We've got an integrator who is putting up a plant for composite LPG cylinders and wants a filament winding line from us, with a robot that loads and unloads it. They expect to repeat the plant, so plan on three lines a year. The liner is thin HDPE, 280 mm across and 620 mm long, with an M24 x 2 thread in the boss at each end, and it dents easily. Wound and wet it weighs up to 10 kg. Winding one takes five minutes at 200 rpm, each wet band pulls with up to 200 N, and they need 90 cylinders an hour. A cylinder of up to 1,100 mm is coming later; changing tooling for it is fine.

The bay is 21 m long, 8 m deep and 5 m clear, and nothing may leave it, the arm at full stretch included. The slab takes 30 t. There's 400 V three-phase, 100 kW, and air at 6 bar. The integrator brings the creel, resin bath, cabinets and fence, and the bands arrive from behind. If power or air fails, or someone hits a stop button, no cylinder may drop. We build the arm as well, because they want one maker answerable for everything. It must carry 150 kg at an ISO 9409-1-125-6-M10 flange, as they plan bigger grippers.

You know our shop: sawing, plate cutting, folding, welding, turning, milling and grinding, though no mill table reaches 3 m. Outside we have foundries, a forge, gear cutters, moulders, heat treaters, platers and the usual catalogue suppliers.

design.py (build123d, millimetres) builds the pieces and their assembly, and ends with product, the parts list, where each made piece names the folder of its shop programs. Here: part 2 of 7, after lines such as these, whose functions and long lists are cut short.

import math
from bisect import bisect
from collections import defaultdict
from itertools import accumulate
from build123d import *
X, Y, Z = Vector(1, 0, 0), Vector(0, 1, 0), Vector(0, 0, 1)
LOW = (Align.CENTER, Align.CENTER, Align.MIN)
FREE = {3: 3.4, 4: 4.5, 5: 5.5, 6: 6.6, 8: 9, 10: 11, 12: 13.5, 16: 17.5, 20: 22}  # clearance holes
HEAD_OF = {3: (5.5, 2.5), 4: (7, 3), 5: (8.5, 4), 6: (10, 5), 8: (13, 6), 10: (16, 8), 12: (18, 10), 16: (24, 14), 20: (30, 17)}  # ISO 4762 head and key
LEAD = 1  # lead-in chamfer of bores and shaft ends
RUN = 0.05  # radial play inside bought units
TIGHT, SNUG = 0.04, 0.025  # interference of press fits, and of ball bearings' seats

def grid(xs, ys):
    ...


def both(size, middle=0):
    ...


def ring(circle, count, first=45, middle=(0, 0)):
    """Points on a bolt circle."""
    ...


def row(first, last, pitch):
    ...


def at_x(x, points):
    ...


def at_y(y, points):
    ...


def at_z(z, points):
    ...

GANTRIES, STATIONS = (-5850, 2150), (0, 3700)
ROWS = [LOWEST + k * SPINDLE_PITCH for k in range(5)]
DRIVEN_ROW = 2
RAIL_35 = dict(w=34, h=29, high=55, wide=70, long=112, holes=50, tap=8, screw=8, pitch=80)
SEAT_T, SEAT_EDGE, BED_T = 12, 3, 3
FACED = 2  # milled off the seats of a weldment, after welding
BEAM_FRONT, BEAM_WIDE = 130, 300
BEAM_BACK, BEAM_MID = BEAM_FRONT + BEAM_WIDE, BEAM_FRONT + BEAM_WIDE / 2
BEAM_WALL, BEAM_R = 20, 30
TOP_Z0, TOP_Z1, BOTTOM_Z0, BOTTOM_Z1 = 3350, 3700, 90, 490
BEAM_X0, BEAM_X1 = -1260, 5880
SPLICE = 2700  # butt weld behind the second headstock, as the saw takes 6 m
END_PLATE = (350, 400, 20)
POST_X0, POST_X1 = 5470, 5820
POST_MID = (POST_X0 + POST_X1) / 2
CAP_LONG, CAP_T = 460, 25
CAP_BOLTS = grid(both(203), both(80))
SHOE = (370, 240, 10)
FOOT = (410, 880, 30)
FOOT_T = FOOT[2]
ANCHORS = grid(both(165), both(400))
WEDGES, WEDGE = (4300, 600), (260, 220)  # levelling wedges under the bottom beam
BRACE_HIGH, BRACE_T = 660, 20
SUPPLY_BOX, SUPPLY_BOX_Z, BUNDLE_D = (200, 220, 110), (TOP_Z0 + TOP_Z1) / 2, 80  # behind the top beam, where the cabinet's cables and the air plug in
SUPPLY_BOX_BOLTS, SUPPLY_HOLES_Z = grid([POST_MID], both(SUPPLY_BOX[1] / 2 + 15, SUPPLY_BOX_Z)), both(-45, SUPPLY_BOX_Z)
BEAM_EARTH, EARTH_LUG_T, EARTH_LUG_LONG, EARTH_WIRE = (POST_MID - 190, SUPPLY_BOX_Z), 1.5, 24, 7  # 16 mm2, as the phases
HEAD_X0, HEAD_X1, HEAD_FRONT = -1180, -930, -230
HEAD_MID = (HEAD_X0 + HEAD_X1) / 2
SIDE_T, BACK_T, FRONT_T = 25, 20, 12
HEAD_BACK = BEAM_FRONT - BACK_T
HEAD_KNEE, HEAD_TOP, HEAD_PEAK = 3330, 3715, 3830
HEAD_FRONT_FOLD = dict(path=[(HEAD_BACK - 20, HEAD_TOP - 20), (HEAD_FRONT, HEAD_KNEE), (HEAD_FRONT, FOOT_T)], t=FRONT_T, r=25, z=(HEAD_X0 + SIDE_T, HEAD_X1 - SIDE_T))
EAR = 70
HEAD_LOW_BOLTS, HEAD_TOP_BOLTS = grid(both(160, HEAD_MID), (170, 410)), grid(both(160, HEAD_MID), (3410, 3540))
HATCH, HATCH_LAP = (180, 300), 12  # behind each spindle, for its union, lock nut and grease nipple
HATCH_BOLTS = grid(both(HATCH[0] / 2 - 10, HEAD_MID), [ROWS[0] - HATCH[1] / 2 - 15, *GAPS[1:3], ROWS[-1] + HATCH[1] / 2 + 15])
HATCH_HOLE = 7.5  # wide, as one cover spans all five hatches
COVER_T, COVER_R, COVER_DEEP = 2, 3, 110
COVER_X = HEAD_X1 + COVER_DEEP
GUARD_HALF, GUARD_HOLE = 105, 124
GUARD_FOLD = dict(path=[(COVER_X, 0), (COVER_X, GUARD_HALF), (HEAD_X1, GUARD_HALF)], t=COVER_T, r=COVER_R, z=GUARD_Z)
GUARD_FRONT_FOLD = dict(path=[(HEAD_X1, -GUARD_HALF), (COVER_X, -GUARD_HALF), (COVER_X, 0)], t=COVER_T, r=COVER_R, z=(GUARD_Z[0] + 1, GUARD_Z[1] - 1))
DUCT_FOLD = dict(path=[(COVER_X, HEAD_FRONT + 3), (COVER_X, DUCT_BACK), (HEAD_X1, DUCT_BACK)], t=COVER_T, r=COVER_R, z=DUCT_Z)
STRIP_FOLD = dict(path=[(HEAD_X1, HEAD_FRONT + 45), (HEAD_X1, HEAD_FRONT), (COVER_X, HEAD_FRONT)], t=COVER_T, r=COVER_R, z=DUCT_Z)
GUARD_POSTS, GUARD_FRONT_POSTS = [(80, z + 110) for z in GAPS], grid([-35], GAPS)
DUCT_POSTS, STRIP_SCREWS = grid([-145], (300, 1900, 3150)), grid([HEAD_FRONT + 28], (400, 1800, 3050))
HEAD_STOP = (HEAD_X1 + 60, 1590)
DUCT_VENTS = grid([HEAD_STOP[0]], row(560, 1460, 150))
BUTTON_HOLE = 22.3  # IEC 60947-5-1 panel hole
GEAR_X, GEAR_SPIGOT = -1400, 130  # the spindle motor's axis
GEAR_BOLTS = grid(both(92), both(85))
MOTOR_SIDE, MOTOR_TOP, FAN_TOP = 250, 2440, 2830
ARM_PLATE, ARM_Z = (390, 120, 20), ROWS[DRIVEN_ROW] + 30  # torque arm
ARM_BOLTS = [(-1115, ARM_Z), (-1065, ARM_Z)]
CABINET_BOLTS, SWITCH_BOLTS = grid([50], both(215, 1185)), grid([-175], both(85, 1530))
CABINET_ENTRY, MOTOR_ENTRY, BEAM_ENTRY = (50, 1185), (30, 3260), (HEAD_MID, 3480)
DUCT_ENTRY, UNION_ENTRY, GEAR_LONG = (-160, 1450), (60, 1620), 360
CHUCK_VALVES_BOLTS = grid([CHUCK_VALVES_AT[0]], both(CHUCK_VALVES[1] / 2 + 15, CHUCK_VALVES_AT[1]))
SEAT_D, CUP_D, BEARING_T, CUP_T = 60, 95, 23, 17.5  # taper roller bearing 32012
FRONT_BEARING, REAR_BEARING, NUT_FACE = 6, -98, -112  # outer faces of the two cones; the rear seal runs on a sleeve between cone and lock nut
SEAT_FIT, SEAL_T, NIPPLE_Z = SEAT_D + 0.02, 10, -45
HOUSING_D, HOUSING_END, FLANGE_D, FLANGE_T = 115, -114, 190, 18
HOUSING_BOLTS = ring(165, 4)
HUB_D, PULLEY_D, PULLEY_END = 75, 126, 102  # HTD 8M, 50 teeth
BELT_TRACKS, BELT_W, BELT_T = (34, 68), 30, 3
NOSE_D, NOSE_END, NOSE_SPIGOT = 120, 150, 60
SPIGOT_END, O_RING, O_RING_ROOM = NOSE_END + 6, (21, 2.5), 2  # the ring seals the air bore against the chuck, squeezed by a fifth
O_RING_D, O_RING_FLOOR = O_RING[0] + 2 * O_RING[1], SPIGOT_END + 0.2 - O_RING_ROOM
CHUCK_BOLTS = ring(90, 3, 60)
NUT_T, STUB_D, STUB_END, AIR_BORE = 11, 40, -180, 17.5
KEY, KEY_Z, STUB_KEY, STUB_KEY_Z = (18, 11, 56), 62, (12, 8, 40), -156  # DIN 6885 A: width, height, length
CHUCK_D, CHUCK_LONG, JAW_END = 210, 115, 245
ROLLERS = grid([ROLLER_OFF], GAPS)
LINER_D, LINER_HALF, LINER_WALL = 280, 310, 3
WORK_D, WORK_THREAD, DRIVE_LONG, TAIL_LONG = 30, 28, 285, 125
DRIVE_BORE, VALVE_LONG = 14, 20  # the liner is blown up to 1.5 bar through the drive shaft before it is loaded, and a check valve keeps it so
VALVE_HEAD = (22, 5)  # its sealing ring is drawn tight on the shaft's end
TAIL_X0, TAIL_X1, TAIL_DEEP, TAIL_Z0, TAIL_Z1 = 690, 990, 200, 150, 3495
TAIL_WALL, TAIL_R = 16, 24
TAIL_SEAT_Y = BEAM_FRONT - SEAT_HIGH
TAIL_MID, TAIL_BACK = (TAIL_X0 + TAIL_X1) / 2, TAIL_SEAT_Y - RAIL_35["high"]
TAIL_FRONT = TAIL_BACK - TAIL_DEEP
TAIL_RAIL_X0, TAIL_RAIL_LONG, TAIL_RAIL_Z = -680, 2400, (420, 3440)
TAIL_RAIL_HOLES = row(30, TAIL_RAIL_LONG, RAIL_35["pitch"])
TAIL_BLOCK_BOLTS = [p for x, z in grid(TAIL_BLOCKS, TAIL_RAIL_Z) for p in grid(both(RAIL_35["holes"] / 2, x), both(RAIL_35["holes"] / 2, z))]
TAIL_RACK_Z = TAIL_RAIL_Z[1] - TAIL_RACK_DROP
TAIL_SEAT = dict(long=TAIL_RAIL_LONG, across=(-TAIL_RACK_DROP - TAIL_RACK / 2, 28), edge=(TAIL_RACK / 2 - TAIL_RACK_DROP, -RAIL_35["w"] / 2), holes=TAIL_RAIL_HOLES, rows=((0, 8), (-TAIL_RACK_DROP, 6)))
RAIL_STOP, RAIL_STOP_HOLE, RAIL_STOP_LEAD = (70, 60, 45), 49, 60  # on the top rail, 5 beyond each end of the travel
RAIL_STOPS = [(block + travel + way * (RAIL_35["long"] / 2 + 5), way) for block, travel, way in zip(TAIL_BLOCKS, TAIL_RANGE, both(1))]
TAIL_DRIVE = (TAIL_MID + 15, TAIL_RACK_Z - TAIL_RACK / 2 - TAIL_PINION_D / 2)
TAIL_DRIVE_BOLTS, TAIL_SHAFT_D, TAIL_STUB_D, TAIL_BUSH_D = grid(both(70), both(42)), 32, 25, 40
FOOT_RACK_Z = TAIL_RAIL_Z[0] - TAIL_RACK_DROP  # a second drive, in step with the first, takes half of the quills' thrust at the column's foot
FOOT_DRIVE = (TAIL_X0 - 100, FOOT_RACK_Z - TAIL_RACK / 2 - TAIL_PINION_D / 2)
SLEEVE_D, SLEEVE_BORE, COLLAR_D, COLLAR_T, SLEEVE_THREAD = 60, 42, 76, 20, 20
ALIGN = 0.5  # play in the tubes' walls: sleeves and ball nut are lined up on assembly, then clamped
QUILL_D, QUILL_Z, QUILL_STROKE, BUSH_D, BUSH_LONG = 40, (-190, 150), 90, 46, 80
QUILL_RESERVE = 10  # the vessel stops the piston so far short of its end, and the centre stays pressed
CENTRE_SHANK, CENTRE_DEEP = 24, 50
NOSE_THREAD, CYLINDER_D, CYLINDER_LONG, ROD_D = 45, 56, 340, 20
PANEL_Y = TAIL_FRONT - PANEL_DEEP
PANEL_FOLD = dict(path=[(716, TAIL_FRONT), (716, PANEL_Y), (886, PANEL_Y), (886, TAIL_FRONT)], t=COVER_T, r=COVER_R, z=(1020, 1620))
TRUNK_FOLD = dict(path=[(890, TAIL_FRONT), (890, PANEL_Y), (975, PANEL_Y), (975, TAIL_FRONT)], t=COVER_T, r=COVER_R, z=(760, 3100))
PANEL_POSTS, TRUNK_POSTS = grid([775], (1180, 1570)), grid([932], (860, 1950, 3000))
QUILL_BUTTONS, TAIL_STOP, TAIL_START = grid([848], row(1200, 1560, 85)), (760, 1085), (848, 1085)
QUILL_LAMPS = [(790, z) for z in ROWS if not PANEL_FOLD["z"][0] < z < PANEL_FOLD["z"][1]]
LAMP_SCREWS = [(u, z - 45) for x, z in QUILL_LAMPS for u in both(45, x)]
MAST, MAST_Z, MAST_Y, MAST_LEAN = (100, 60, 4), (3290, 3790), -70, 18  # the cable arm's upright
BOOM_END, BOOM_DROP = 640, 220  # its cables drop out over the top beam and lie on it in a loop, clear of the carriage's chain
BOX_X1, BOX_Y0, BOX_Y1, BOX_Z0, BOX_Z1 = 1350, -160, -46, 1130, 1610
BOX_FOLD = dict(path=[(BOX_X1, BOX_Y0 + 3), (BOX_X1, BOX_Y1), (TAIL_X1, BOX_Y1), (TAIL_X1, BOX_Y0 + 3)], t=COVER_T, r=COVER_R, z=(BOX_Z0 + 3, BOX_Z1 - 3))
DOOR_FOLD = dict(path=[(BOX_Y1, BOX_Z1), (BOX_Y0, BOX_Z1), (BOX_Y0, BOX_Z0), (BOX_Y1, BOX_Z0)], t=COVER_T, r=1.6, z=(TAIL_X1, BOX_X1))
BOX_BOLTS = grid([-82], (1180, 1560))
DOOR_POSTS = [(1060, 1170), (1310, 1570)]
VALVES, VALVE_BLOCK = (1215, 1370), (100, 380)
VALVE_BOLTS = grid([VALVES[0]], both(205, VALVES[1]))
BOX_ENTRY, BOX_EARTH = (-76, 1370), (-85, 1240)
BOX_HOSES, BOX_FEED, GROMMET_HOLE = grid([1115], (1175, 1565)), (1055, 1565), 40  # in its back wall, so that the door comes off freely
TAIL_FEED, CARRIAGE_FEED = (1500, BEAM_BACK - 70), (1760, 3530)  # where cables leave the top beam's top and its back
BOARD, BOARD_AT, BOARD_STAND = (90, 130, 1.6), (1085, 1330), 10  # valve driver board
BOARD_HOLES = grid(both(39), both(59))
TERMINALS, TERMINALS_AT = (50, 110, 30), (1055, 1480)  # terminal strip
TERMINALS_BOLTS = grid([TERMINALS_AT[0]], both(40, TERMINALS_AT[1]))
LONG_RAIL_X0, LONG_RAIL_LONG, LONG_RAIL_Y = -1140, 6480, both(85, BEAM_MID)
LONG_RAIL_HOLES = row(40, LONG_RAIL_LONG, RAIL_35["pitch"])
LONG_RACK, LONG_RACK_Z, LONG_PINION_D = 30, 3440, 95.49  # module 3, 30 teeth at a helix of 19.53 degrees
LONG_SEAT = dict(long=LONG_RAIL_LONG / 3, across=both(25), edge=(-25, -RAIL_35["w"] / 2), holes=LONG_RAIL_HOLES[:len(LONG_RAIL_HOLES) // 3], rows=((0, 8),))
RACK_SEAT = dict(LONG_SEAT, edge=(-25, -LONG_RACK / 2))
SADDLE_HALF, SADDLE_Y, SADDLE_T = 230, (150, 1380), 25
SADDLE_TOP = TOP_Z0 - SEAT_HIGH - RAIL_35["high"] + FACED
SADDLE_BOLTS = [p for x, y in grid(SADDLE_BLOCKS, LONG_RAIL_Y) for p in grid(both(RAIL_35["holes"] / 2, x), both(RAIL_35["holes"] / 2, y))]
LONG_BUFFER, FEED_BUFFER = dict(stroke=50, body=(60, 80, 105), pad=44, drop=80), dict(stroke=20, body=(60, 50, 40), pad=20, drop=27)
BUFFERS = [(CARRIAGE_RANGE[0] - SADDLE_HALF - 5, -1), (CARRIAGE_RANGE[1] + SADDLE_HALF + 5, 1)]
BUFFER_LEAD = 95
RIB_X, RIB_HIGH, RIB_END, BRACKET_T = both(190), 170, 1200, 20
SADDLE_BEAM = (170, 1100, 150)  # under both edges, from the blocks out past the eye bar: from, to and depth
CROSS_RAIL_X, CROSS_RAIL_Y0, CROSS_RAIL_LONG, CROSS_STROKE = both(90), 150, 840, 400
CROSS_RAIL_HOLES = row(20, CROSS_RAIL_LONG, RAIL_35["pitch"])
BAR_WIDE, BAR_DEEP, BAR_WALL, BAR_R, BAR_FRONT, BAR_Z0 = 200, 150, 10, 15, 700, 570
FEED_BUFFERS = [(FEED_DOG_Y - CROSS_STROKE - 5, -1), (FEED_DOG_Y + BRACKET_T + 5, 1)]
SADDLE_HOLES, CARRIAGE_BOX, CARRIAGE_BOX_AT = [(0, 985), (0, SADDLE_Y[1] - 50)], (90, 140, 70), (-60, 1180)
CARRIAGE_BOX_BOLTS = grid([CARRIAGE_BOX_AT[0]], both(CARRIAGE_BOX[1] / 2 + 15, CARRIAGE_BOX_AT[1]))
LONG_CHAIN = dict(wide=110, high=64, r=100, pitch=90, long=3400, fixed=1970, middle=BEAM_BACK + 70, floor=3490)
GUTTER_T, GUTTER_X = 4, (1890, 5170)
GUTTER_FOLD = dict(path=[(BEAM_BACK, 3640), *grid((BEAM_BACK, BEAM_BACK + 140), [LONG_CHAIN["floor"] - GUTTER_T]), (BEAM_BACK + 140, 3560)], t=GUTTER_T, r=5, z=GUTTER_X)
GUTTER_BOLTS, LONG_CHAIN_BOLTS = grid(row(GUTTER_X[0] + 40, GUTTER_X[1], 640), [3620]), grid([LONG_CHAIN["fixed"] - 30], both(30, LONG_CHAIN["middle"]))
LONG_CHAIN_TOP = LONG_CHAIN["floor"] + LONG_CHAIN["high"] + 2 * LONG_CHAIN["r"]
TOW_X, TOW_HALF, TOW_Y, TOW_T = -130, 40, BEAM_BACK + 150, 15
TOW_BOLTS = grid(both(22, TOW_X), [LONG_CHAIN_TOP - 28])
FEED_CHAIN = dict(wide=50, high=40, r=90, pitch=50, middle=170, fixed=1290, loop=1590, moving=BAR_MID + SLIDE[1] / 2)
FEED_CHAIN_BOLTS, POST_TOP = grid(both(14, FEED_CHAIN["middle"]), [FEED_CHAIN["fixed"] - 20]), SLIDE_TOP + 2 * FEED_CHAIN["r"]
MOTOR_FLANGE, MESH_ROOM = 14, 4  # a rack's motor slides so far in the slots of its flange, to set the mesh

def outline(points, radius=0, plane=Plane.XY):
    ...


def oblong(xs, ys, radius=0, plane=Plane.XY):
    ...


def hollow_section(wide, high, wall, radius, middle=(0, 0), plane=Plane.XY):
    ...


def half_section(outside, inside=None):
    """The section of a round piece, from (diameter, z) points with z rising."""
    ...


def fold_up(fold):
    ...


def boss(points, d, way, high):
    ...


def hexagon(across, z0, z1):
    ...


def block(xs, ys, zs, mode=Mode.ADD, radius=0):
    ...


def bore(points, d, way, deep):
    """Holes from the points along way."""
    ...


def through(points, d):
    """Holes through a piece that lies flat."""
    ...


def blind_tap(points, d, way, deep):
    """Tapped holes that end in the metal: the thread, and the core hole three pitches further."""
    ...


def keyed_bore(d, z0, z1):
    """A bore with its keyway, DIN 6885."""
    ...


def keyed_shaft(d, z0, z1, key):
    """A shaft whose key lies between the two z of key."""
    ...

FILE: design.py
def make_belt(pulley, apart, wide, thick, idler, offset):
    """Round two equal pulleys, one at the origin and one on x, with an idler on its back half-way; drawn without its teeth."""
    half = apart / 2
    turn = math.atan2(offset, half) + math.acos((pulley / 2 + thick + idler / 2 + RUN) / math.hypot(half, offset))

    def loop(r):
        bend = pulley / 2 + thick + idler / 2 + RUN - r
        x, y, u, v = r * math.cos(turn), r * math.sin(turn), bend * math.cos(turn), offset - bend * math.sin(turn)
        with BuildSketch() as sketch:
            with BuildLine():
                ThreePointArc((0, -r), (-r, 0), (x, y))
                Line((x, y), (half - u, v))
                ThreePointArc((half - u, v), (half, offset - bend), (half + u, v))
                Line((half + u, v), (apart - x, y))
                ThreePointArc((apart - x, y), (apart + r, 0), (apart, -r))
                Line((apart, -r), (0, -r))
            make_face()
        return sketch.sketch
    with BuildPart() as p:
        extrude(loop(pulley / 2 + thick), wide, dir=Z)
        extrude(loop(pulley / 2 + RUN), wide, dir=Z, mode=Mode.SUBTRACT)
    return p.part


def make_idler(d, stud, deep, tracks, wide):
    """A flanged roller that guides and tensions a belt from its back; it stands on z = 0, and the eccentric is inside it."""
    rim, top = d + 8, tracks[-1] + wide + 3
    points = [(stud, -deep), (stud, 0), (2 * stud, 0), (2 * stud, tracks[0] - 3)]
    for z in tracks:
        points += [(rim, points[-1][1]), (rim, z - 0.5), (d, z - 0.5), (d, z + wide + 0.5)]
    with BuildPart() as p:
        revolve(half_section(points + [(rim, points[-1][1]), (rim, top)]), Axis.Z)
        extrude(outline(ring(stud, 6), plane=Plane.XY.offset(top)), 8, dir=-Z, mode=Mode.SUBTRACT)
    return p.part


def motor_bolts(motor, middle=(0, 0)):
    return ring(motor["circle"], 4, 45, middle)


def motor_plug(motor):
    """Where the cable leaves a motor's angled plug, which points to its rear."""
    return Vector(motor["side"] / 2 + 18, 0, 30 - motor["long"])


def make_motor_case(motor):
    """The flange lies on z = 0 and the shaft points along z."""
    half, long, front = motor["side"] / 2, motor["long"], MOTOR_FLANGE + max(motor["gear"], 10)
    corner = motor["circle"] / 2 - HEAD_OF[motor["screw"]][0] / 2 - 3
    flat = min(half, corner)
    cut = corner * math.sqrt(2) - flat
    with BuildPart() as p:
        block(both(half), both(half), (-MOTOR_FLANGE, 0), radius=6)
        boss([(0, 0, 0)], motor["spigot"] - 0.05, Z, 3)
        boss([(0, 0, 0)], 2 * flat - 12, -Z, long)
        eight = [(flat, -cut), (flat, cut), (cut, flat), (-cut, flat), (-flat, cut), (-flat, -cut), (-cut, -flat), (cut, -flat)]
        extrude(outline(eight, plane=Plane.XY.offset(-front)), long - front - 45, dir=-Z)
        block((0, half + 32), both(14), (30 - long, 75 - long), radius=5)
        if "slots" in motor:
            with BuildSketch():
                with Locations(*motor_bolts(motor)):
                    SlotCenterToCenter(MESH_ROOM, FREE[motor["screw"]], rotation=motor["slots"])
            extrude(amount=-MOTOR_FLANGE, mode=Mode.SUBTRACT)
        else:
            bore(at_z(0, motor_bolts(motor)), FREE[motor["screw"]], -Z, MOTOR_FLANGE)
        bore([(0, 0, 3)], motor["shaft"] + 2 * RUN, -Z, 83)
    return p.part


def make_motor_shaft(motor):
    with BuildPart() as p:
        keyed_shaft(motor["shaft"], -80, motor["out"], (motor["out"] - 28, motor["out"] - 3))
    return p.part


def make_button(head, high):
    """A 22 mm operator; the panel's face is z = 0."""
    with BuildPart() as p:
        revolve(half_section([(22, -14), (22, 0), (30, 0), (30, high / 2), (head, high / 2 + 1), (head, high - 4), (head - 10, high)]), Axis.Z)
    return p.part


def make_contact_block():
    with BuildPart() as p:
        block(both(15), both(20), (-42, -COVER_T), radius=3)
        bore([(0, 0, -COVER_T)], 22, -Z, 14)
    return p.part


# ======== Gantry frame

def beam_holes(top):
    """A beam's holes as (points, diameter, way): threads and cable ways."""
    bolts, rail_z, rack_z = (HEAD_TOP_BOLTS, TAIL_RAIL_Z[1], TAIL_RACK_Z) if top else (HEAD_LOW_BOLTS, TAIL_RAIL_Z[0], FOOT_RACK_Z)
    rail = [s + TAIL_RAIL_X0 + x for s in STATIONS for x in TAIL_RAIL_HOLES]
    holes = [(at_y(BEAM_FRONT, [(s + x, z) for s in STATIONS for x, z in bolts]), 20, Y), (at_y(BEAM_FRONT, grid(rail, [rail_z])), 8, Y), (at_y(BEAM_FRONT, grid(rail, [rack_z])), 6, Y)]
    if top:
        along = [LONG_RAIL_X0 + x for x in LONG_RAIL_HOLES]
        holes += [(at_z(TOP_Z0, grid(along, LONG_RAIL_Y)), 8, Z), (at_y(BEAM_BACK, grid(along, [LONG_RACK_Z])), 8, -Y),
                  (at_z(TOP_Z0, [(POST_MID + x, BEAM_MID + y) for x, y in CAP_BOLTS]), 16, Z),
                  (at_z(TOP_Z0, [(end + way * x, BEAM_MID + y) for end, way in BUFFERS for x, y in buffer_bolts(LONG_BUFFER)]), 10, Z),
                  (at_z(TOP_Z0, [(end + way * BUFFER_LEAD, BEAM_MID) for end, way in BUFFERS]), 14, Z), (at_y(BEAM_FRONT, [(s + BEAM_ENTRY[0], BEAM_ENTRY[1]) for s in STATIONS]), BUNDLE_D, Y),
                  (at_y(BEAM_BACK, grid([POST_MID], SUPPLY_HOLES_Z)), BUNDLE_D, -Y), (at_y(BEAM_BACK, SUPPLY_BOX_BOLTS + [BEAM_EARTH]), 8, -Y),
                  (at_z(TOP_Z1, [(s + TAIL_FEED[0], TAIL_FEED[1]) for s in STATIONS]), 50, -Z), (at_y(BEAM_BACK, [CARRIAGE_FEED]), 60, -Y), (at_y(BEAM_BACK, GUTTER_BOLTS), 8, -Y),
                  (at_y(BEAM_FRONT, [(s + end + way * RAIL_STOP_LEAD, rail_z + RAIL_STOP_LEAD) for s in STATIONS for end, way in RAIL_STOPS]), 14, Y)]
    else:
        holes += [(at_z(BOTTOM_Z0, grid(WEDGES, [BEAM_MID])), 20, Z)]
    return holes


def beam(top, x0, x1):
    z0, z1 = (TOP_Z0, TOP_Z1) if top else (BOTTOM_Z0, BOTTOM_Z1)
    with BuildPart() as p:
        extrude(hollow_section(BEAM_WIDE, z1 - z0, BEAM_WALL, BEAM_R, (BEAM_MID, (z0 + z1) / 2), Plane.YZ.offset(x0)), x1 - x0)
        for points, d, way in beam_holes(top):
            bore([q for q in points if x0 < q[0] < x1], d, way, BEAM_WALL + 2)
    return p.part


def make_top_beam_left():
    return beam(True, BEAM_X0, SPLICE)


def make_top_beam_right():
    return beam(True, SPLICE, BEAM_X1)


def make_bottom_beam_left():
    return beam(False, BEAM_X0, SPLICE)


def make_bottom_beam_right():
    return beam(False, SPLICE, POST_X0)


def jack_points(strip):
    """Between the screws' holes, near both ends and in the middle."""
    holes, (near, far) = strip["holes"], strip["across"]
    return grid([x + RAIL_35["pitch"] / 2 for x in (holes[0], holes[len(holes) // 2 - 1], holes[-2])], (near + 15, far - 15))


def seat_strip(strip):
    """Lies on z = 0 along x."""
    with BuildPart() as p:
        block((0, strip["long"]), strip["across"], (0, SEAT_T))
        block((0, strip["long"]), strip["edge"], (SEAT_T, SEAT_T + SEAT_EDGE))
        for y, screw in strip["rows"]:
            through(grid(strip["holes"], [y]), FREE[screw])
        through(jack_points(strip), 6)
    return p.part


def make_carriage_seat():
    return seat_strip(LONG_SEAT)


def make_rack_seat():
    return seat_strip(RACK_SEAT)


def make_tail_seat():
    return seat_strip(TAIL_SEAT)


def make_bed(strip):
    """Foam tape keeps it out of each row of holes."""
    with BuildPart() as p:
        block((0, strip["long"]), (strip["across"][0] + 2, strip["across"][1] - 2), (0, BED_T))
        for y, screw in strip["rows"]:
            block((strip["holes"][0] - screw, strip["holes"][-1] + screw), both(FREE[screw] / 2, y), (0, BED_T), Mode.SUBTRACT)
    return p.part


def make_end_plate():
    with BuildPart() as p:
        extrude(oblong(both(END_PLATE[0] / 2), both(END_PLATE[1] / 2), 12), END_PLATE[2])
        through([(0, 0)], 60)  # for drawing the cables in
    return p.part


def make_post():
    with BuildPart() as p:
        extrude(hollow_section(POST_X1 - POST_X0, BEAM_WIDE, BEAM_WALL, BEAM_R), TOP_Z0 - CAP_T - FOOT_T)
    return p.part


def make_post_cap():
    with BuildPart() as p:
        extrude(oblong(both(CAP_LONG / 2), both(BEAM_WIDE / 2 + 10), 12), CAP_T)
        through(CAP_BOLTS, FREE[16])
        through([(0, 0)], 60)  # vent
    return p.part


def make_post_shoe():
    with BuildPart() as p:
        extrude(oblong(both(SHOE[0] / 2), (0, SHOE[1]), 6), SHOE[2])
    return p.part


def make_foot():
    with BuildPart() as p:
        extrude(oblong(both(FOOT[0] / 2), both(FOOT[1] / 2), 20), FOOT_T)
        through(ANCHORS, FREE[20])
    return p.part


def make_brace():
    with BuildPart() as p:
        extrude(outline([(0, 0), (BEAM_WIDE - BEAM_R, 0), (BEAM_WIDE - BEAM_R, 30), (30, BRACE_HIGH), (0, BRACE_HIGH)]), BRACE_T)
    return p.part


def make_levelling_wedge():
    with BuildPart() as p:
        block(both(WEDGE[0] / 2), both(WEDGE[1] / 2), (0, 40), radius=10)
        block(both(WEDGE[0] / 2 - 15), both(WEDGE[1] / 2 - 15), (40, BOTTOM_Z0), radius=10)
        boss([(0, 0, 45)], 30, -Y, WEDGE[1] / 2 + 30)
        boss([(0, 0, BOTTOM_Z0)], 20, Z, BEAM_WALL)
    return p.part


def buffer_bolts(size):
    return grid([size["stroke"] + 25], both(0.3 * size["body"][1]))


def make_buffer(size, screw):
    """Hangs from z = 0; its pad faces -x."""
    stroke, (long, wide, high) = size["stroke"], size["body"]
    with BuildPart() as p:
        block((stroke, stroke + long), both(wide / 2), (-high, 0))
        boss([(stroke, 0, -size["drop"])], size["pad"], -X, stroke)
        through(buffer_bolts(size), FREE[screw])
    return p.part


# ======== Headstock: plates lie flat, with (y, z) or (x, z) of the station as their x and y

def make_head_left_side():
    with BuildPart() as p:
        extrude(outline([(HEAD_FRONT, FOOT_T), (HEAD_BACK, FOOT_T), (HEAD_BACK, HEAD_TOP), (HEAD_FRONT, HEAD_KNEE)]), SIDE_T)
        through([(0, ROWS[DRIVEN_ROW])], GEAR_SPIGOT + 1)
        through([(y, z + ROWS[DRIVEN_ROW]) for y, z in GEAR_BOLTS], 12)
        through(CABINET_BOLTS + SWITCH_BOLTS, 8)
        through([CABINET_ENTRY, MOTOR_ENTRY, UNION_ENTRY, (SWITCH_BOLTS[0][0], 1530)], 40)  # cable ways
    return p.part


def make_head_right_side():
    with BuildPart() as p:
        extrude(outline([(HEAD_FRONT, FOOT_T), (HEAD_BACK, FOOT_T), (HEAD_BACK, HEAD_PEAK), (HEAD_FRONT, HEAD_KNEE)]), SIDE_T)
        through(grid([0], ROWS), HOUSING_D + 1)  # cut with play, and each cartridge set true by its flange
        through([(y, z + row_z) for row_z in ROWS for y, z in HOUSING_BOLTS], 10)
        through(GUARD_POSTS + GUARD_FRONT_POSTS + DUCT_POSTS + STRIP_SCREWS + CHUCK_VALVES_BOLTS, 8)
        through(ROLLERS, 16)
        through([DUCT_ENTRY], 50)  # cable way into the duct
    return p.part


def make_head_back():
    left, right = HEAD_X0 - EAR, HEAD_X1 + EAR
    with BuildPart() as p:
        extrude(outline([(HEAD_X0, FOOT_T), (HEAD_X1, FOOT_T), (right, BOTTOM_Z0), (right, BOTTOM_Z1), (HEAD_X1, BOTTOM_Z1 + EAR), (HEAD_X1, TOP_Z0 - 20), (right + EAR, TOP_Z0 - 20),
                         (HEAD_X1, HEAD_PEAK), (HEAD_X1 - SIDE_T, HEAD_PEAK), (HEAD_X1 - SIDE_T, HEAD_TOP), (HEAD_X0, HEAD_TOP), (left, HEAD_TOP - 150), (left, TOP_Z0), (HEAD_X0, TOP_Z0 - EAR),
                         (HEAD_X0, BOTTOM_Z1 + EAR), (left, BOTTOM_Z1), (left, BOTTOM_Z0)]), BACK_T)
        through(HEAD_LOW_BOLTS + HEAD_TOP_BOLTS, FREE[20])
        through([BEAM_ENTRY], BUNDLE_D)  # cable way
        for z in ROWS:
            block(both(HATCH[0] / 2, HEAD_MID), both(HATCH[1] / 2, z), (0, BACK_T), Mode.SUBTRACT, 30)
        through(HATCH_BOLTS, 6)
    return p.part


def make_hatch_cover():
    with BuildPart() as p:
        extrude(oblong(both(HATCH[0] / 2 + HATCH_LAP, HEAD_MID), (HATCH_BOLTS[0][1] - HATCH_LAP, HATCH_BOLTS[-1][1] + HATCH_LAP), 10), COVER_T)
        through(HATCH_BOLTS, HATCH_HOLE)
    return p.part


def make_head_front():
    with BuildPart() as p:
        fold_up(HEAD_FRONT_FOLD)
        bore([(HEAD_FRONT, z, x) for x, z in ARM_BOLTS], 12, X, FRONT_T)
    return p.part


def make_torque_arm():
    with BuildPart() as p:
        extrude(oblong((GEAR_X - 40, GEAR_X - 40 + ARM_PLATE[0] + 20), both(ARM_PLATE[1] / 2, ARM_Z), 15), ARM_PLATE[2])
        through(ARM_BOLTS + [(GEAR_X, ARM_Z)], FREE[12])
    return p.part


def guard(fold, posts):
    with BuildPart() as p:
        fold_up(fold)
        bore(at_x(COVER_X, grid([0], ROWS)), GUARD_HOLE, -X, COVER_T)
        bore(at_x(COVER_X, posts), FREE[8], -X, COVER_T)
    return p.part


def make_belt_guard():
    return guard(GUARD_FOLD, GUARD_POSTS)


def make_guard_front():
    return guard(GUARD_FRONT_FOLD, GUARD_FRONT_POSTS)


def make_guard_cap():
    with BuildPart() as p:
        extrude(oblong((HEAD_X1 + 1, COVER_X), both(GUARD_HALF), COVER_R + COVER_T), COVER_T)
    return p.part


def make_duct():
    with BuildPart() as p:
        fold_up(DUCT_FOLD)
        bore(at_x(COVER_X, DUCT_POSTS), FREE[8], -X, COVER_T)
    return p.part


def make_duct_front():
    with BuildPart() as p:
        fold_up(STRIP_FOLD)
        bore(at_x(HEAD_X1, STRIP_SCREWS), FREE[8], X, COVER_T)
        bore(at_y(HEAD_FRONT, [HEAD_STOP]), BUTTON_HOLE, Y, COVER_T)
        bore(at_y(HEAD_FRONT, DUCT_VENTS), 20, Y, COVER_T)
    return p.part


def make_spindle_gearmotor():
    """In the station's axes, with its origin on the driven spindle's axis, at the headstock's left face."""
    x, half, top = GEAR_X - HEAD_X0, MOTOR_SIDE / 2, MOTOR_TOP - ROWS[DRIVEN_ROW]
    with BuildPart() as p:
        block((-20, 0), both(108), both(108))
        boss([(0, 0, 0)], GEAR_SPIGOT, X, 5)
        boss([(0, 0, 0)], 150, -X, GEAR_LONG)
        boss([(x, -75, 0)], 280, Y, 150)
        boss([(x, 0, ARM_Z - ROWS[DRIVEN_ROW])], 60, -Y, -HEAD_FRONT)
        boss([(x, 0, 0)], 140, Z, 170)
        boss([(x, 0, 150)], 220, Z, 30)
        boss([(x, 0, 180)], 180, Z, 90)
        block(both(half, x), both(half), (270, 300), radius=20)
        block(both(half - 10, x), both(half - 10), (300, top), radius=40)
        block((x - half - 90, x), both(70), (top - 190, top - 30), radius=10)  # terminal box
        bore(at_x(0, GEAR_BOLTS), FREE[12], -X, 20)
        bore([(x, HEAD_FRONT, ARM_Z - ROWS[DRIVEN_ROW])], 12, Y, 30)
        bore([(5, 0, 0)], STUB_D + 2 * RUN, -X, GEAR_LONG + 5)
    return p.part


def make_spindle_gear_shaft():
    out = HEAD_X1 + STUB_END - HEAD_X0 - 2
    with BuildPart() as p:
        keyed_shaft(STUB_D, -GEAR_LONG, out, (out - 42, out - 2))
        through([(0, 0)], 21)
    return p.part


def make_motor_fan():
    with BuildPart() as p:
        block(both(MOTOR_SIDE / 2 - 5), both(MOTOR_SIDE / 2 - 5), (-30, FAN_TOP - MOTOR_TOP), radius=45)
        block(both(MOTOR_SIDE / 2 - 10), both(MOTOR_SIDE / 2 - 10), (-30, 0), Mode.SUBTRACT, 40)
        block((-MOTOR_SIDE / 2 - 45, 0), both(40), (FAN_TOP - MOTOR_TOP - 80, FAN_TOP - MOTOR_TOP - 10))
        for y in row(-72, 72, 24):  # air inlet
            block(both(80), both(6, y), (FAN_TOP - MOTOR_TOP - 15, FAN_TOP - MOTOR_TOP), Mode.SUBTRACT)
    return p.part


def make_wall_box(wide, high, deep):
    """A bought enclosure on z = 0, with a lug at each end."""
    with BuildPart() as p:
        block(both(wide / 2), both(high / 2), (0, deep), radius=8)
        block(both(15), both(high / 2 + 30), (0, 6))
        through(grid([0], both(high / 2 + 15)), FREE[8])
    return p.part


def make_main_switch():
    with BuildPart() as p:
        add(make_wall_box(100, 140, 85))
        boss([(0, 0, 85)], 64, Z, 8)
        block(both(8), both(34), (93, 120), radius=4)
    return p.part


# ======== Spindle cartridge

SPINDLE_THREAD = (NUT_FACE - 20, NUT_FACE + 1)
SPINDLE = ([(STUB_D - 2 * LEAD, STUB_END), (STUB_D, STUB_END + LEAD), (STUB_D, SPINDLE_THREAD[0]), (SEAT_D - 3, SPINDLE_THREAD[0]), (SEAT_D, SPINDLE_THREAD[0] + 1.5),
            (SEAT_D, SPINDLE_THREAD[1] + 2), (SEAT_FIT, SPINDLE_THREAD[1] + 3), (SEAT_FIT, PULLEY_END),
            (NOSE_D - 2 * LEAD, PULLEY_END), (NOSE_D, PULLEY_END + LEAD), (NOSE_D, NOSE_END - LEAD), (NOSE_D - 2 * LEAD, NOSE_END), (NOSE_SPIGOT, NOSE_END), (NOSE_SPIGOT, SPIGOT_END - LEAD), (NOSE_SPIGOT - 2 * LEAD, SPIGOT_END)],
           [(20, STUB_END), (20, STUB_END + 25), (AIR_BORE, STUB_END + 25), (AIR_BORE, O_RING_FLOOR), (O_RING_D, O_RING_FLOOR), (O_RING_D, SPIGOT_END)])
SPINDLE_RELIEF = (SEAT_D - 3, SPINDLE_THREAD[1], SPINDLE_THREAD[1] + 4)
FRONT_CUP, REAR_CUP, CUP_SEAT = FRONT_BEARING - BEARING_T, REAR_BEARING + BEARING_T, CUP_D - TIGHT
HOUSING = ([(HOUSING_D - 2 * LEAD, HOUSING_END), (HOUSING_D, HOUSING_END + LEAD), (HOUSING_D, 0), (FLANGE_D, 0), (FLANGE_D, FLANGE_T - LEAD), (FLANGE_D - 2 * LEAD, FLANGE_T)],
           [(CUP_D + 2 * LEAD, HOUSING_END), (CUP_SEAT, HOUSING_END + LEAD), (CUP_SEAT, REAR_CUP), (CUP_D - 10, REAR_CUP), (CUP_D - 10, FRONT_CUP), (CUP_SEAT, FRONT_CUP), (CUP_SEAT, FLANGE_T - LEAD), (CUP_D + 2 * LEAD, FLANGE_T)])


def groove(d, z0, z1, to):
    """A thread's relief, from diameter d to diameter to."""
    revolve(half_section([(max(d, to), z0), (max(d, to), z1)], [(min(d, to), z0), (min(d, to), z1)]), Axis.Z, mode=Mode.SUBTRACT)


def key_outline(key, z, x):
    with BuildSketch(Plane.YZ.offset(x)) as sketch:
        with Locations((0, z)):
            SlotOverall(key[2], key[0], rotation=90)
    return sketch.sketch


KEY_FLOOR, STUB_KEY_FLOOR = SEAT_D / 2 - 7, STUB_D / 2 - 5


def make_spindle():
    with BuildPart() as p:
        revolve(half_section(*SPINDLE), Axis.Z)
        groove(*SPINDLE_RELIEF, SEAT_D + 2)
        extrude(key_outline(KEY, KEY_Z, KEY_FLOOR), KEY[1], mode=Mode.SUBTRACT)
        extrude(key_outline(STUB_KEY, STUB_KEY_Z, STUB_KEY_FLOOR), STUB_KEY[1], mode=Mode.SUBTRACT)
        blind_tap(at_z(NOSE_END, CHUCK_BOLTS), 12, -Z, 24)
    return p.part


def make_key(key):
    with BuildPart() as p:
        extrude(key_outline(key, 0, 0), key[1])
    return p.part


def make_spindle_housing():
    with BuildPart() as p:
        revolve(half_section(*HOUSING), Axis.Z)
        through(HOUSING_BOLTS, FREE[10])
        bore([(0, HOUSING_D / 2, NIPPLE_Z)], 6, -Y, HOUSING_D / 2)
    return p.part


SEAL_SLEEVE = ([(HUB_D - 3 * LEAD, 0), (HUB_D, 1.5 * LEAD), (HUB_D, REAR_BEARING - NUT_FACE)], [(SEAT_D + 0.1, 0), (SEAT_D + 0.1, REAR_BEARING - NUT_FACE)])


def make_seal_sleeve():
    with BuildPart() as p:
        revolve(half_section(*SEAL_SLEEVE), Axis.Z)
    return p.part


def make_grease_nipple():  # DIN 71412 A
    with BuildPart() as p:
        revolve(half_section([(6, -5.5), (6, 3), (4, 5), (6.5, 7.5), (4, 10)]), Axis.Z)
        hexagon(7, 0, 3)
    return p.part


def make_bearing_cup():
    with BuildPart() as p:
        revolve(half_section([(CUP_D - 2, 0), (CUP_D, 1), (CUP_D, CUP_T)], [(80, 0), (91, CUP_T)]), Axis.Z)
    return p.part


def make_bearing_cone():
    """The inner ring with its rollers and cage, drawn as one."""
    with BuildPart() as p:
        revolve(half_section([(79.9, 0), (90.9, CUP_T), (HUB_D, CUP_T), (HUB_D, BEARING_T)], [(SEAT_D, 0), (SEAT_D, BEARING_T - 1), (SEAT_D + 2, BEARING_T)]), Axis.Z)
    return p.part


def pulley_section(d, hub, z0, teeth, z1):
    """Without flanges, so that a slack belt slides on; the idler's flanges guide it."""
    return half_section([(hub, z0), (hub, teeth), (d - 2 * LEAD, teeth), (d, teeth + LEAD), (d, z1 - LEAD), (d - 2 * LEAD, z1)])


def make_spindle_pulley():
    with BuildPart() as p:
        revolve(pulley_section(PULLEY_D, HUB_D, FRONT_BEARING, BELT_TRACKS[0] - 3, PULLEY_END), Axis.Z)
        through([(0, 0)], SEAT_D)
        block((0, KEY_FLOOR + KEY[1] + 0.3), both(KEY[0] / 2), (FRONT_BEARING, PULLEY_END), Mode.SUBTRACT)
    return p.part


def make_rotary_union(pipe=0):
    # Its housing stands still while its rotor turns with the spindle; the two are drawn as one
    with BuildPart() as p:
        revolve(half_section([(34, -pipe - 40), (38, -pipe - 38), (38, -pipe - 2), (34, -pipe), (20, -pipe), (20, 20)], [(0, -pipe - 40), (0, -pipe - 25), (10, -pipe - 25), (10, 20)]), Axis.Z)
        bore([(0, 0, -pipe - 20)], 6, -Y, 19)
    return p.part


UNION_PIPE = HEAD_X1 + STUB_END - HEAD_X0 + GEAR_LONG + 1  # through the hollow shaft of the gearmotor


def make_o_ring():
    with BuildPart() as p:
        Torus(sum(O_RING) / 2, O_RING[1] / 2)
    return p.part


def make_drive_coupling():
    with BuildPart() as p:
        revolve(half_section([(80, -46), (80, -8), (72, -8), (72, 8), (80, 8), (80, 46)]), Axis.Z)
        keyed_bore(STUB_D, -46, 0)
        bore([(0, 0, 0)], STUB_D - TIGHT, Z, 46)
        block((0, STUB_KEY_FLOOR + STUB_KEY[1] + 0.3), both(STUB_KEY[0] / 2), (0, 46), Mode.SUBTRACT)
    return p.part


def make_chuck():
    """Its back is z = 0. Springs shut the three stepped jaws, and air opens them."""
    # The jaws are drawn shut on a work shaft, as one with the body
    grip, floor = WORK_D / 2, O_RING_FLOOR + O_RING_ROOM - NOSE_END
    jaw = [(grip, CHUCK_LONG), (CHUCK_D / 2 + 12, CHUCK_LONG), (CHUCK_D / 2 + 12, CHUCK_LONG + 30), (85, CHUCK_LONG + 30), (85, CHUCK_LONG + 80), (52, CHUCK_LONG + 80), (52, JAW_END - 10), (40, JAW_END), (grip, JAW_END)]
    with BuildPart() as p:
        revolve(half_section([(150, 0), (150, 20), (CHUCK_D - 8, 20), (CHUCK_D, 24), (CHUCK_D, CHUCK_LONG - 5), (CHUCK_D - 10, CHUCK_LONG)]), Axis.Z)
        bore([(0, 0, 0)], NOSE_SPIGOT + 0.05, Z, floor)
        bore([(0, 0, 0)], 12, Z, 30)  # air port
        for angle in (0, 120, 240):
            extrude(outline(jaw, plane=Plane.XZ.rotated((0, 0, angle))), 17, both=True)
        with Locations(*at_z(CHUCK_LONG, CHUCK_BOLTS)):
            CounterBoreHole(FREE[12] / 2, 10, 13, CHUCK_LONG)
    return p.part


def make_liner():
    r, straight = LINER_D / 2 - LINER_WALL, LINER_HALF - 10 - LINER_D / 2
    dome = [(2 * r * math.cos(math.radians(angle)), straight + r * math.sin(math.radians(angle))) for angle in row(0, 80, 16)]  # inside in steps
    with BuildPart() as p:
        Cylinder(LINER_D / 2, 2 * straight)
        with Locations((0, 0, straight), (0, 0, -straight)):
            Sphere(LINER_D / 2)
        revolve(half_section([(d, -z) for d, z in dome[::-1]] + dome), Axis.Z, mode=Mode.SUBTRACT)
        for way in (Z, -Z):
            boss([way * LINER_HALF], 56, -way, 36)
            bore([way * LINER_HALF], 24, -way, 36)
    return p.part


WORK_RELIEF = (21, 0, 4)
TAIL_CENTRE = 12  # mouth of the 60 degree centre hole


def work_shaft_section(long):
    return [(WORK_D - 2 * LEAD, -long), (WORK_D, LEAD - long), (WORK_D, 0), (24, 0), (24, WORK_THREAD - 1.5), (21, WORK_THREAD)]


def make_drive_shaft():
    with BuildPart() as p:
        revolve(half_section(work_shaft_section(DRIVE_LONG)), Axis.Z)
        groove(*WORK_RELIEF, 26)
        through([(0, 0)], DRIVE_BORE)
        bore([(0, 0, -DRIVE_LONG)], 16, Z, VALVE_LONG + 4)
    return p.part


def make_inflation_valve():
    with BuildPart() as p:
        Cylinder(8, VALVE_LONG, align=LOW)
        boss([(0, 0, 0)], VALVE_HEAD[0], -Z, VALVE_HEAD[1])
        extrude(outline(ring(9, 6), plane=Plane.XY.offset(-VALVE_HEAD[1])), 6, dir=Z, mode=Mode.SUBTRACT)
        through([(0, 0)], 4)
    return p.part


def make_tail_shaft():
    with BuildPart() as p:
        revolve(half_section(work_shaft_section(TAIL_LONG), [(TAIL_CENTRE, -TAIL_LONG), (0, TAIL_CENTRE / 2 / math.tan(math.pi / 6) - TAIL_LONG), (0, WORK_THREAD)]), Axis.Z)
        groove(*WORK_RELIEF, 26)
    return p.part


# ======== Tailstock

def make_tail_column():
    wide = TAIL_X1 - TAIL_X0
    with BuildPart() as p:
        extrude(hollow_section(wide, TAIL_DEEP, TAIL_WALL, TAIL_R, (TAIL_MID, TAIL_FRONT + TAIL_DEEP / 2), Plane.XY.offset(TAIL_Z0)), TAIL_Z1 - TAIL_Z0)
        bore(at_x(TAIL_X0, grid([0], ROWS)), SLEEVE_D + ALIGN, X, wide)
        bore(at_y(TAIL_BACK, TAIL_BLOCK_BOLTS), FREE[8], -Y, TAIL_WALL)
        bore(at_y(TAIL_FRONT, TAIL_BLOCK_BOLTS), 15, Y, TAIL_WALL)  # the screws and their key go in here
        bore(at_y(TAIL_FRONT, [TAIL_DRIVE]), TAIL_BUSH_D, Y, TAIL_DEEP)
        bore(at_y(TAIL_FRONT, [(TAIL_DRIVE[0] + x, TAIL_DRIVE[1] + z) for x, z in TAIL_DRIVE_BOLTS] + PANEL_POSTS + TRUNK_POSTS), 8, Y, TAIL_WALL)
        bore(at_y(TAIL_FRONT, QUILL_LAMPS), 16, Y, TAIL_WALL)
        bore(at_y(TAIL_FRONT, LAMP_SCREWS), 10, Y, TAIL_WALL)
        bore(at_x(TAIL_X1, BOX_BOLTS + [BOX_EARTH]), 8, -X, TAIL_WALL)
        bore(at_x(TAIL_X1, [BOX_ENTRY]), GROMMET_HOLE + 9, -X, TAIL_WALL)  # cable ways
        bore(at_y(TAIL_FRONT, [(800, 1400), (800, 3060)]), 30, Y, TAIL_WALL)
    return p.part


def make_foot_bracket():
    x, z = FOOT_DRIVE
    with BuildPart() as p:
        extrude(oblong((x - 100, TAIL_X0 + 80), (z - 65, z + 60), 8), BRACKET_T)
        through([FOOT_DRIVE], TAIL_BUSH_D)
        through([(x + u, z + v) for u, v in TAIL_DRIVE_BOLTS], 8)
    return p.part


def make_tail_cap():
    with BuildPart() as p:
        extrude(oblong(both((TAIL_X1 - TAIL_X0) / 2 - 6), both(TAIL_DEEP / 2 - 6), TAIL_R - 6), 6)
        through([(60, 0)], 50)  # vent
    return p.part


MAST_LONG = (MAST_Z[1] - MAST_Z[0]) / math.cos(math.radians(MAST_LEAN))
MAST_TOP_Y = MAST_Y + (MAST_Z[1] - MAST_Z[0]) * math.tan(math.radians(MAST_LEAN))
BOOM_Y0 = round(MAST_TOP_Y) - 40


def make_cable_mast():
    with BuildPart() as p:
        extrude(hollow_section(*MAST, 2 * MAST[2]), MAST_LONG + 30)
        split(bisect_by=Plane((0, 0, MAST_LONG), z_dir=Z.rotate(Axis.X, MAST_LEAN)), keep=Keep.BOTTOM)
    return p.part

def make_cable_boom():
    with BuildPart() as p:
        extrude(hollow_section(*MAST, 2 * MAST[2]), BOOM_END - BOOM_Y0)
        bore([(0, MAST[1] / 2, z) for z in (42, BOOM_DROP - BOOM_Y0)], 40, -Y, MAST[2])
    return p.part


def sleeve_outside(long):
    """Collar on z = 0, the shank through the two walls, and the lock nut's thread."""
    fit = SLEEVE_D - 0.04
    return [(COLLAR_D - 2 * LEAD, -COLLAR_T), (COLLAR_D, LEAD - COLLAR_T), (COLLAR_D, 0), (fit, 0), (fit, long + SLEEVE_THREAD - 1.5), (fit - 3, long + SLEEVE_THREAD)]


def sleeve_relief(long):
    return (SLEEVE_D - 3, long - 5, long - 1)


SLEEVE_LONG = TAIL_X1 - TAIL_X0
SLEEVE_END = SLEEVE_LONG + SLEEVE_THREAD
SLEEVE = (sleeve_outside(SLEEVE_LONG), [(BUSH_D + 2 * LEAD, -COLLAR_T), (BUSH_D, LEAD - COLLAR_T), (BUSH_D, BUSH_LONG - COLLAR_T), (SLEEVE_BORE, BUSH_LONG - COLLAR_T), (SLEEVE_BORE, SLEEVE_END - 32),
                                        (NOSE_THREAD - 1.5, SLEEVE_END - 32), (NOSE_THREAD - 1.5, SLEEVE_END - 25), (NOSE_THREAD, SLEEVE_END - 25), (NOSE_THREAD, SLEEVE_END)])
QUILL_FIT = QUILL_D - 0.05
QUILL = [(QUILL_FIT - 2 * LEAD, QUILL_Z[0]), (QUILL_FIT, QUILL_Z[0] + LEAD), (QUILL_FIT, QUILL_Z[1] - LEAD), (QUILL_FIT - 2 * LEAD, QUILL_Z[1])]


def make_quill_sleeve():
    with BuildPart() as p:
        revolve(half_section(*SLEEVE), Axis.Z)
        groove(*sleeve_relief(SLEEVE_LONG), SLEEVE_D + 2)
        bore([(0, 0, SLEEVE_LONG - 30)], 4.5, X, SLEEVE_D)  # vents the room behind the quill
    return p.part


def make_quill():
    with BuildPart() as p:
        revolve(half_section(QUILL), Axis.Z)
        bore([(0, 0, QUILL_Z[0])], CENTRE_SHANK, Z, CENTRE_DEEP + 3)
        blind_tap([(0, 0, QUILL_Z[1])], 16, -Z, 30)
    return p.part


ROD_END = 100 + QUILL_RESERVE


def make_quill_cylinder():
    """Its nose is screwed into the sleeve up to z = 0."""
    end = CYLINDER_LONG
    with BuildPart() as p:
        revolve(half_section([(NOSE_THREAD, -20), (NOSE_THREAD, 0), (CYLINDER_D + 4, 0), (CYLINDER_D + 4, 40), (CYLINDER_D - 2, 40), (CYLINDER_D - 2, 220), (CYLINDER_D + 4, 220), (CYLINDER_D + 4, 260), (30, 260), (30, 290), (48, 290), (48, end)],
                             [(ROD_D + 2 * RUN, -20), (ROD_D + 2 * RUN, ROD_END + QUILL_STROKE), (0, ROD_END + QUILL_STROKE), (0, end)]), Axis.Z)
        boss([(20, 0, 20), (20, 0, 240)], 20, X, 35)  # G1/4 elbows with check valves
    return p.part


def make_quill_rod():
    start = QUILL_Z[1] - SLEEVE_END
    with BuildPart() as p:
        revolve(half_section([(16, start - 25), (16, start), (ROD_D, start), (ROD_D, ROD_END)]), Axis.Z)
    return p.part


CENTRE_TIP = LINER_HALF + TAIL_LONG - TAIL_CENTRE / 2 / math.tan(math.pi / 6) - TAIL_X0 - QUILL_Z[0] + 0.05  # from the quill's face


def make_centre_body():
    with BuildPart() as p:
        revolve(half_section([(34, -45), (39, -40), (39, 0), (CENTRE_SHANK + TIGHT, 0), (CENTRE_SHANK + TIGHT, CENTRE_DEEP - 1), (CENTRE_SHANK - 2, CENTRE_DEEP)], [(20 + 2 * RUN, -45), (20 + 2 * RUN, -8), (0, -8), (0, CENTRE_DEEP)]), Axis.Z)
    return p.part


def make_centre_point():
    rise = 1 / math.tan(math.pi / 6)
    with BuildPart() as p:
        revolve(half_section([(2, CENTRE_TIP + rise), (20, CENTRE_TIP + 10 * rise), (20, -8)]), Axis.Z)
    return p.part


def make_tail_gearmotor():
    """On the column's front, z = 0, with its motor hanging along -y."""
    with BuildPart() as p:
        block(both(85), both(55), (-12, 0), radius=8)
        block(both(56), (-60, 55), (-110, -12), radius=12)
        boss([(0, -60, -62)], 90, -Y, 160)
        block(both(30), (-200, -130), (-135, -90), radius=5)
        bore(at_z(0, TAIL_DRIVE_BOLTS), FREE[8], -Z, 12)
        bore([(0, 0, 0)], TAIL_SHAFT_D + 2 * RUN, -Z, 90)
    return p.part


TAIL_SHAFT_END, FOOT_SHAFT_END = (TAIL_SEAT_Y - 2 - y for y in (TAIL_FRONT, TAIL_BACK))


def make_tail_gear_shaft(end):
    with BuildPart() as p:
        keyed_shaft(TAIL_STUB_D, 0, end, (end - 22, end - 2))
        boss([(0, 0, -90)], TAIL_SHAFT_D, Z, end + 68)
    return p.part


def make_button_panel():
    with BuildPart() as p:
        fold_up(PANEL_FOLD)
        bore(at_y(PANEL_Y, QUILL_BUTTONS + [TAIL_STOP, TAIL_START]), BUTTON_HOLE, Y, COVER_T)
        bore(at_y(PANEL_Y, PANEL_POSTS), FREE[8], Y, COVER_T)
    return p.part


def make_tail_duct():
    with BuildPart() as p:
        fold_up(TRUNK_FOLD)
        bore(at_y(PANEL_Y, TRUNK_POSTS), FREE[8], Y, COVER_T)
    return p.part


def make_quill_lamp():
    with BuildPart() as p:
        revolve(half_section([(16, -14), (16, 0), (30, 0), (30, 14), (20, 22)]), Axis.Z)
    return p.part


def board_points():
    return [(BOARD_AT[0] + x, BOARD_AT[1] + z) for x, z in BOARD_HOLES]


def make_station_box():
    with BuildPart() as p:
        fold_up(BOX_FOLD)
        bore(at_x(TAIL_X1, BOX_BOLTS + [BOX_EARTH]), FREE[8], X, COVER_T)
        bore(at_x(TAIL_X1, [BOX_ENTRY]), GROMMET_HOLE, X, COVER_T)
        bore(at_y(BOX_Y1, BOX_HOSES + [BOX_FEED]), GROMMET_HOLE, -Y, COVER_T)
        bore(at_y(BOX_Y1, DOOR_POSTS + VALVE_BOLTS + TERMINALS_BOLTS), FREE[8], -Y, COVER_T)
        bore(at_y(BOX_Y1, board_points()), FREE[3], -Y, COVER_T)
    return p.part


def make_box_door():
    """Its section lies in (y, z) of the station, and it runs along x."""
    with BuildPart() as p:
        fold_up(DOOR_FOLD)
        block(both(COVER_T + 1, BOX_Y0), both(VALVE_BLOCK[1] / 2 + 1, VALVES[1]), both(VALVE_BLOCK[0] / 2 + 1, VALVES[0]), Mode.SUBTRACT)
        bore([(BOX_Y0, z, x) for x, z in DOOR_POSTS], FREE[8], X, COVER_T)
    return p.part


BOX_ROOM = BOX_Y1 - BOX_Y0 - 2 * COVER_T


def terminals_holes():
    return at_z(0, [(0, z - TERMINALS_AT[1]) for _, z in TERMINALS_BOLTS])


def make_terminal_strip():
    with BuildPart() as p:
        Box(*TERMINALS, align=LOW)
        bore(terminals_holes(), 8, Z, 20)
    return p.part


def make_valve_terminal():
    with BuildPart() as p:
        block(both(VALVE_BLOCK[0] / 2), both(VALVE_BLOCK[1] / 2 + 28), (0, 40))
        block(both(VALVE_BLOCK[0] / 2), both(VALVE_BLOCK[1] / 2), (0, BOX_ROOM + COVER_T))
        with GridLocations(1, VALVE_BLOCK[1] / 5, 1, 5):
            Box(VALVE_BLOCK[0], VALVE_BLOCK[1] / 5 - 6, BOX_ROOM + 6, align=LOW)
        bore(at_z(0, [(0, z - VALVES[1]) for _, z in VALVE_BOLTS]), 8, Z, 20)
    return p.part


def make_pillar(long, d):
    """A spacer that is tapped at both ends."""
    with BuildPart() as p:
        hexagon(HEAD_OF[d][0], 0, long)
        through([(0, 0)], d)
    return p.part


def make_valve_board():
    with BuildPart() as p:
        extrude(oblong(both(BOARD[0] / 2), both(BOARD[1] / 2)), BOARD[2])
        through(BOARD_HOLES, 3.2)
    return p.part


# ======== Winding carriage

def saddle_grooves():
    """Seats for the blocks on top and for the cross rails below, as (xs, ys, zs); the first of each pair has the reference edge."""
    half, rail = RAIL_35["wide"] / 2, RAIL_35["w"] / 2
    return ([(both(SADDLE_HALF + 20), (y - half - play, y + half + 2), (SADDLE_T - FACED, SADDLE_T)) for y, play in zip(LONG_RAIL_Y, (0, 2))],
            [((x - rail - play, x + rail + 2), (SADDLE_Y[0] - 20, CROSS_RAIL_Y0 + CROSS_RAIL_LONG + 12), (0, FACED)) for x, play in zip(CROSS_RAIL_X, (0, 2))])


def feed_buffer_bolts():
    return [(v, end + way * u) for end, way in FEED_BUFFERS for u, v in buffer_bolts(FEED_BUFFER)]


def make_saddle():
    with BuildPart() as p:
        extrude(oblong(both(SADDLE_HALF), SADDLE_Y, 20), SADDLE_T)
        for xs, ys, zs in sum(saddle_grooves(), []):
            block(xs, ys, zs, Mode.SUBTRACT, 10)
        through(SADDLE_BOLTS, FREE[8])
        through(grid(CROSS_RAIL_X, [CROSS_RAIL_Y0 + y for y in CROSS_RAIL_HOLES]) + feed_buffer_bolts() + CARRIAGE_BOX_BOLTS, 8)
        for point, d in zip(SADDLE_HOLES, (30, 60)):  # cable ways
            through([point], d)
    return p.part


def make_saddle_beam():
    y0, y1, deep = SADDLE_BEAM
    with BuildPart() as p:
        extrude(outline([(y0, 0), (y0, -40), (LONG_RAIL_Y[1] - 40, -deep), (BAR_FRONT, -deep), (y1, -40), (y1, 0)]), BRACKET_T)
    return p.part


def make_tow_arm():
    with BuildPart() as p:
        extrude(oblong(both(TOW_HALF, TOW_X), (SADDLE_TOP, LONG_CHAIN_TOP)), TOW_T)
        through(TOW_BOLTS, FREE[8])
    return p.part


def make_chain_post():
    with BuildPart() as p:
        block(both(FEED_CHAIN["wide"] / 2, FEED_CHAIN["middle"]), (FEED_CHAIN["fixed"] - 40, FEED_CHAIN["fixed"]), (SADDLE_TOP, POST_TOP))
        blind_tap(at_z(POST_TOP, FEED_CHAIN_BOLTS), 6, -Z, 14)
    return p.part


def make_chain_gutter():
    with BuildPart() as p:
        fold_up(GUTTER_FOLD)
        bore([(BEAM_BACK, z, x) for x, z in GUTTER_BOLTS], FREE[8], X, GUTTER_T)
        bore([(y, LONG_CHAIN["floor"], x) for x, y in LONG_CHAIN_BOLTS], 6, -Y, GUTTER_T)
    return p.part


def loop_line(start, end, loop):
    """A chain's middle line: from its start along x, round the loop and back to its end."""
    with BuildLine() as line:
        Line(start, (loop, start[1]))
        ThreePointArc((loop, start[1]), (loop + abs(end[1] - start[1]) / 2, (start[1] + end[1]) / 2), (loop, end[1]))
        Line((loop, end[1]), end)
    return line.wire()


def long_chain_loop(x):
    """The middle of the loop, with the carriage at x."""
    return (LONG_CHAIN["long"] - math.pi * LONG_CHAIN["r"] + LONG_CHAIN["fixed"] + x + TOW_X) / 2
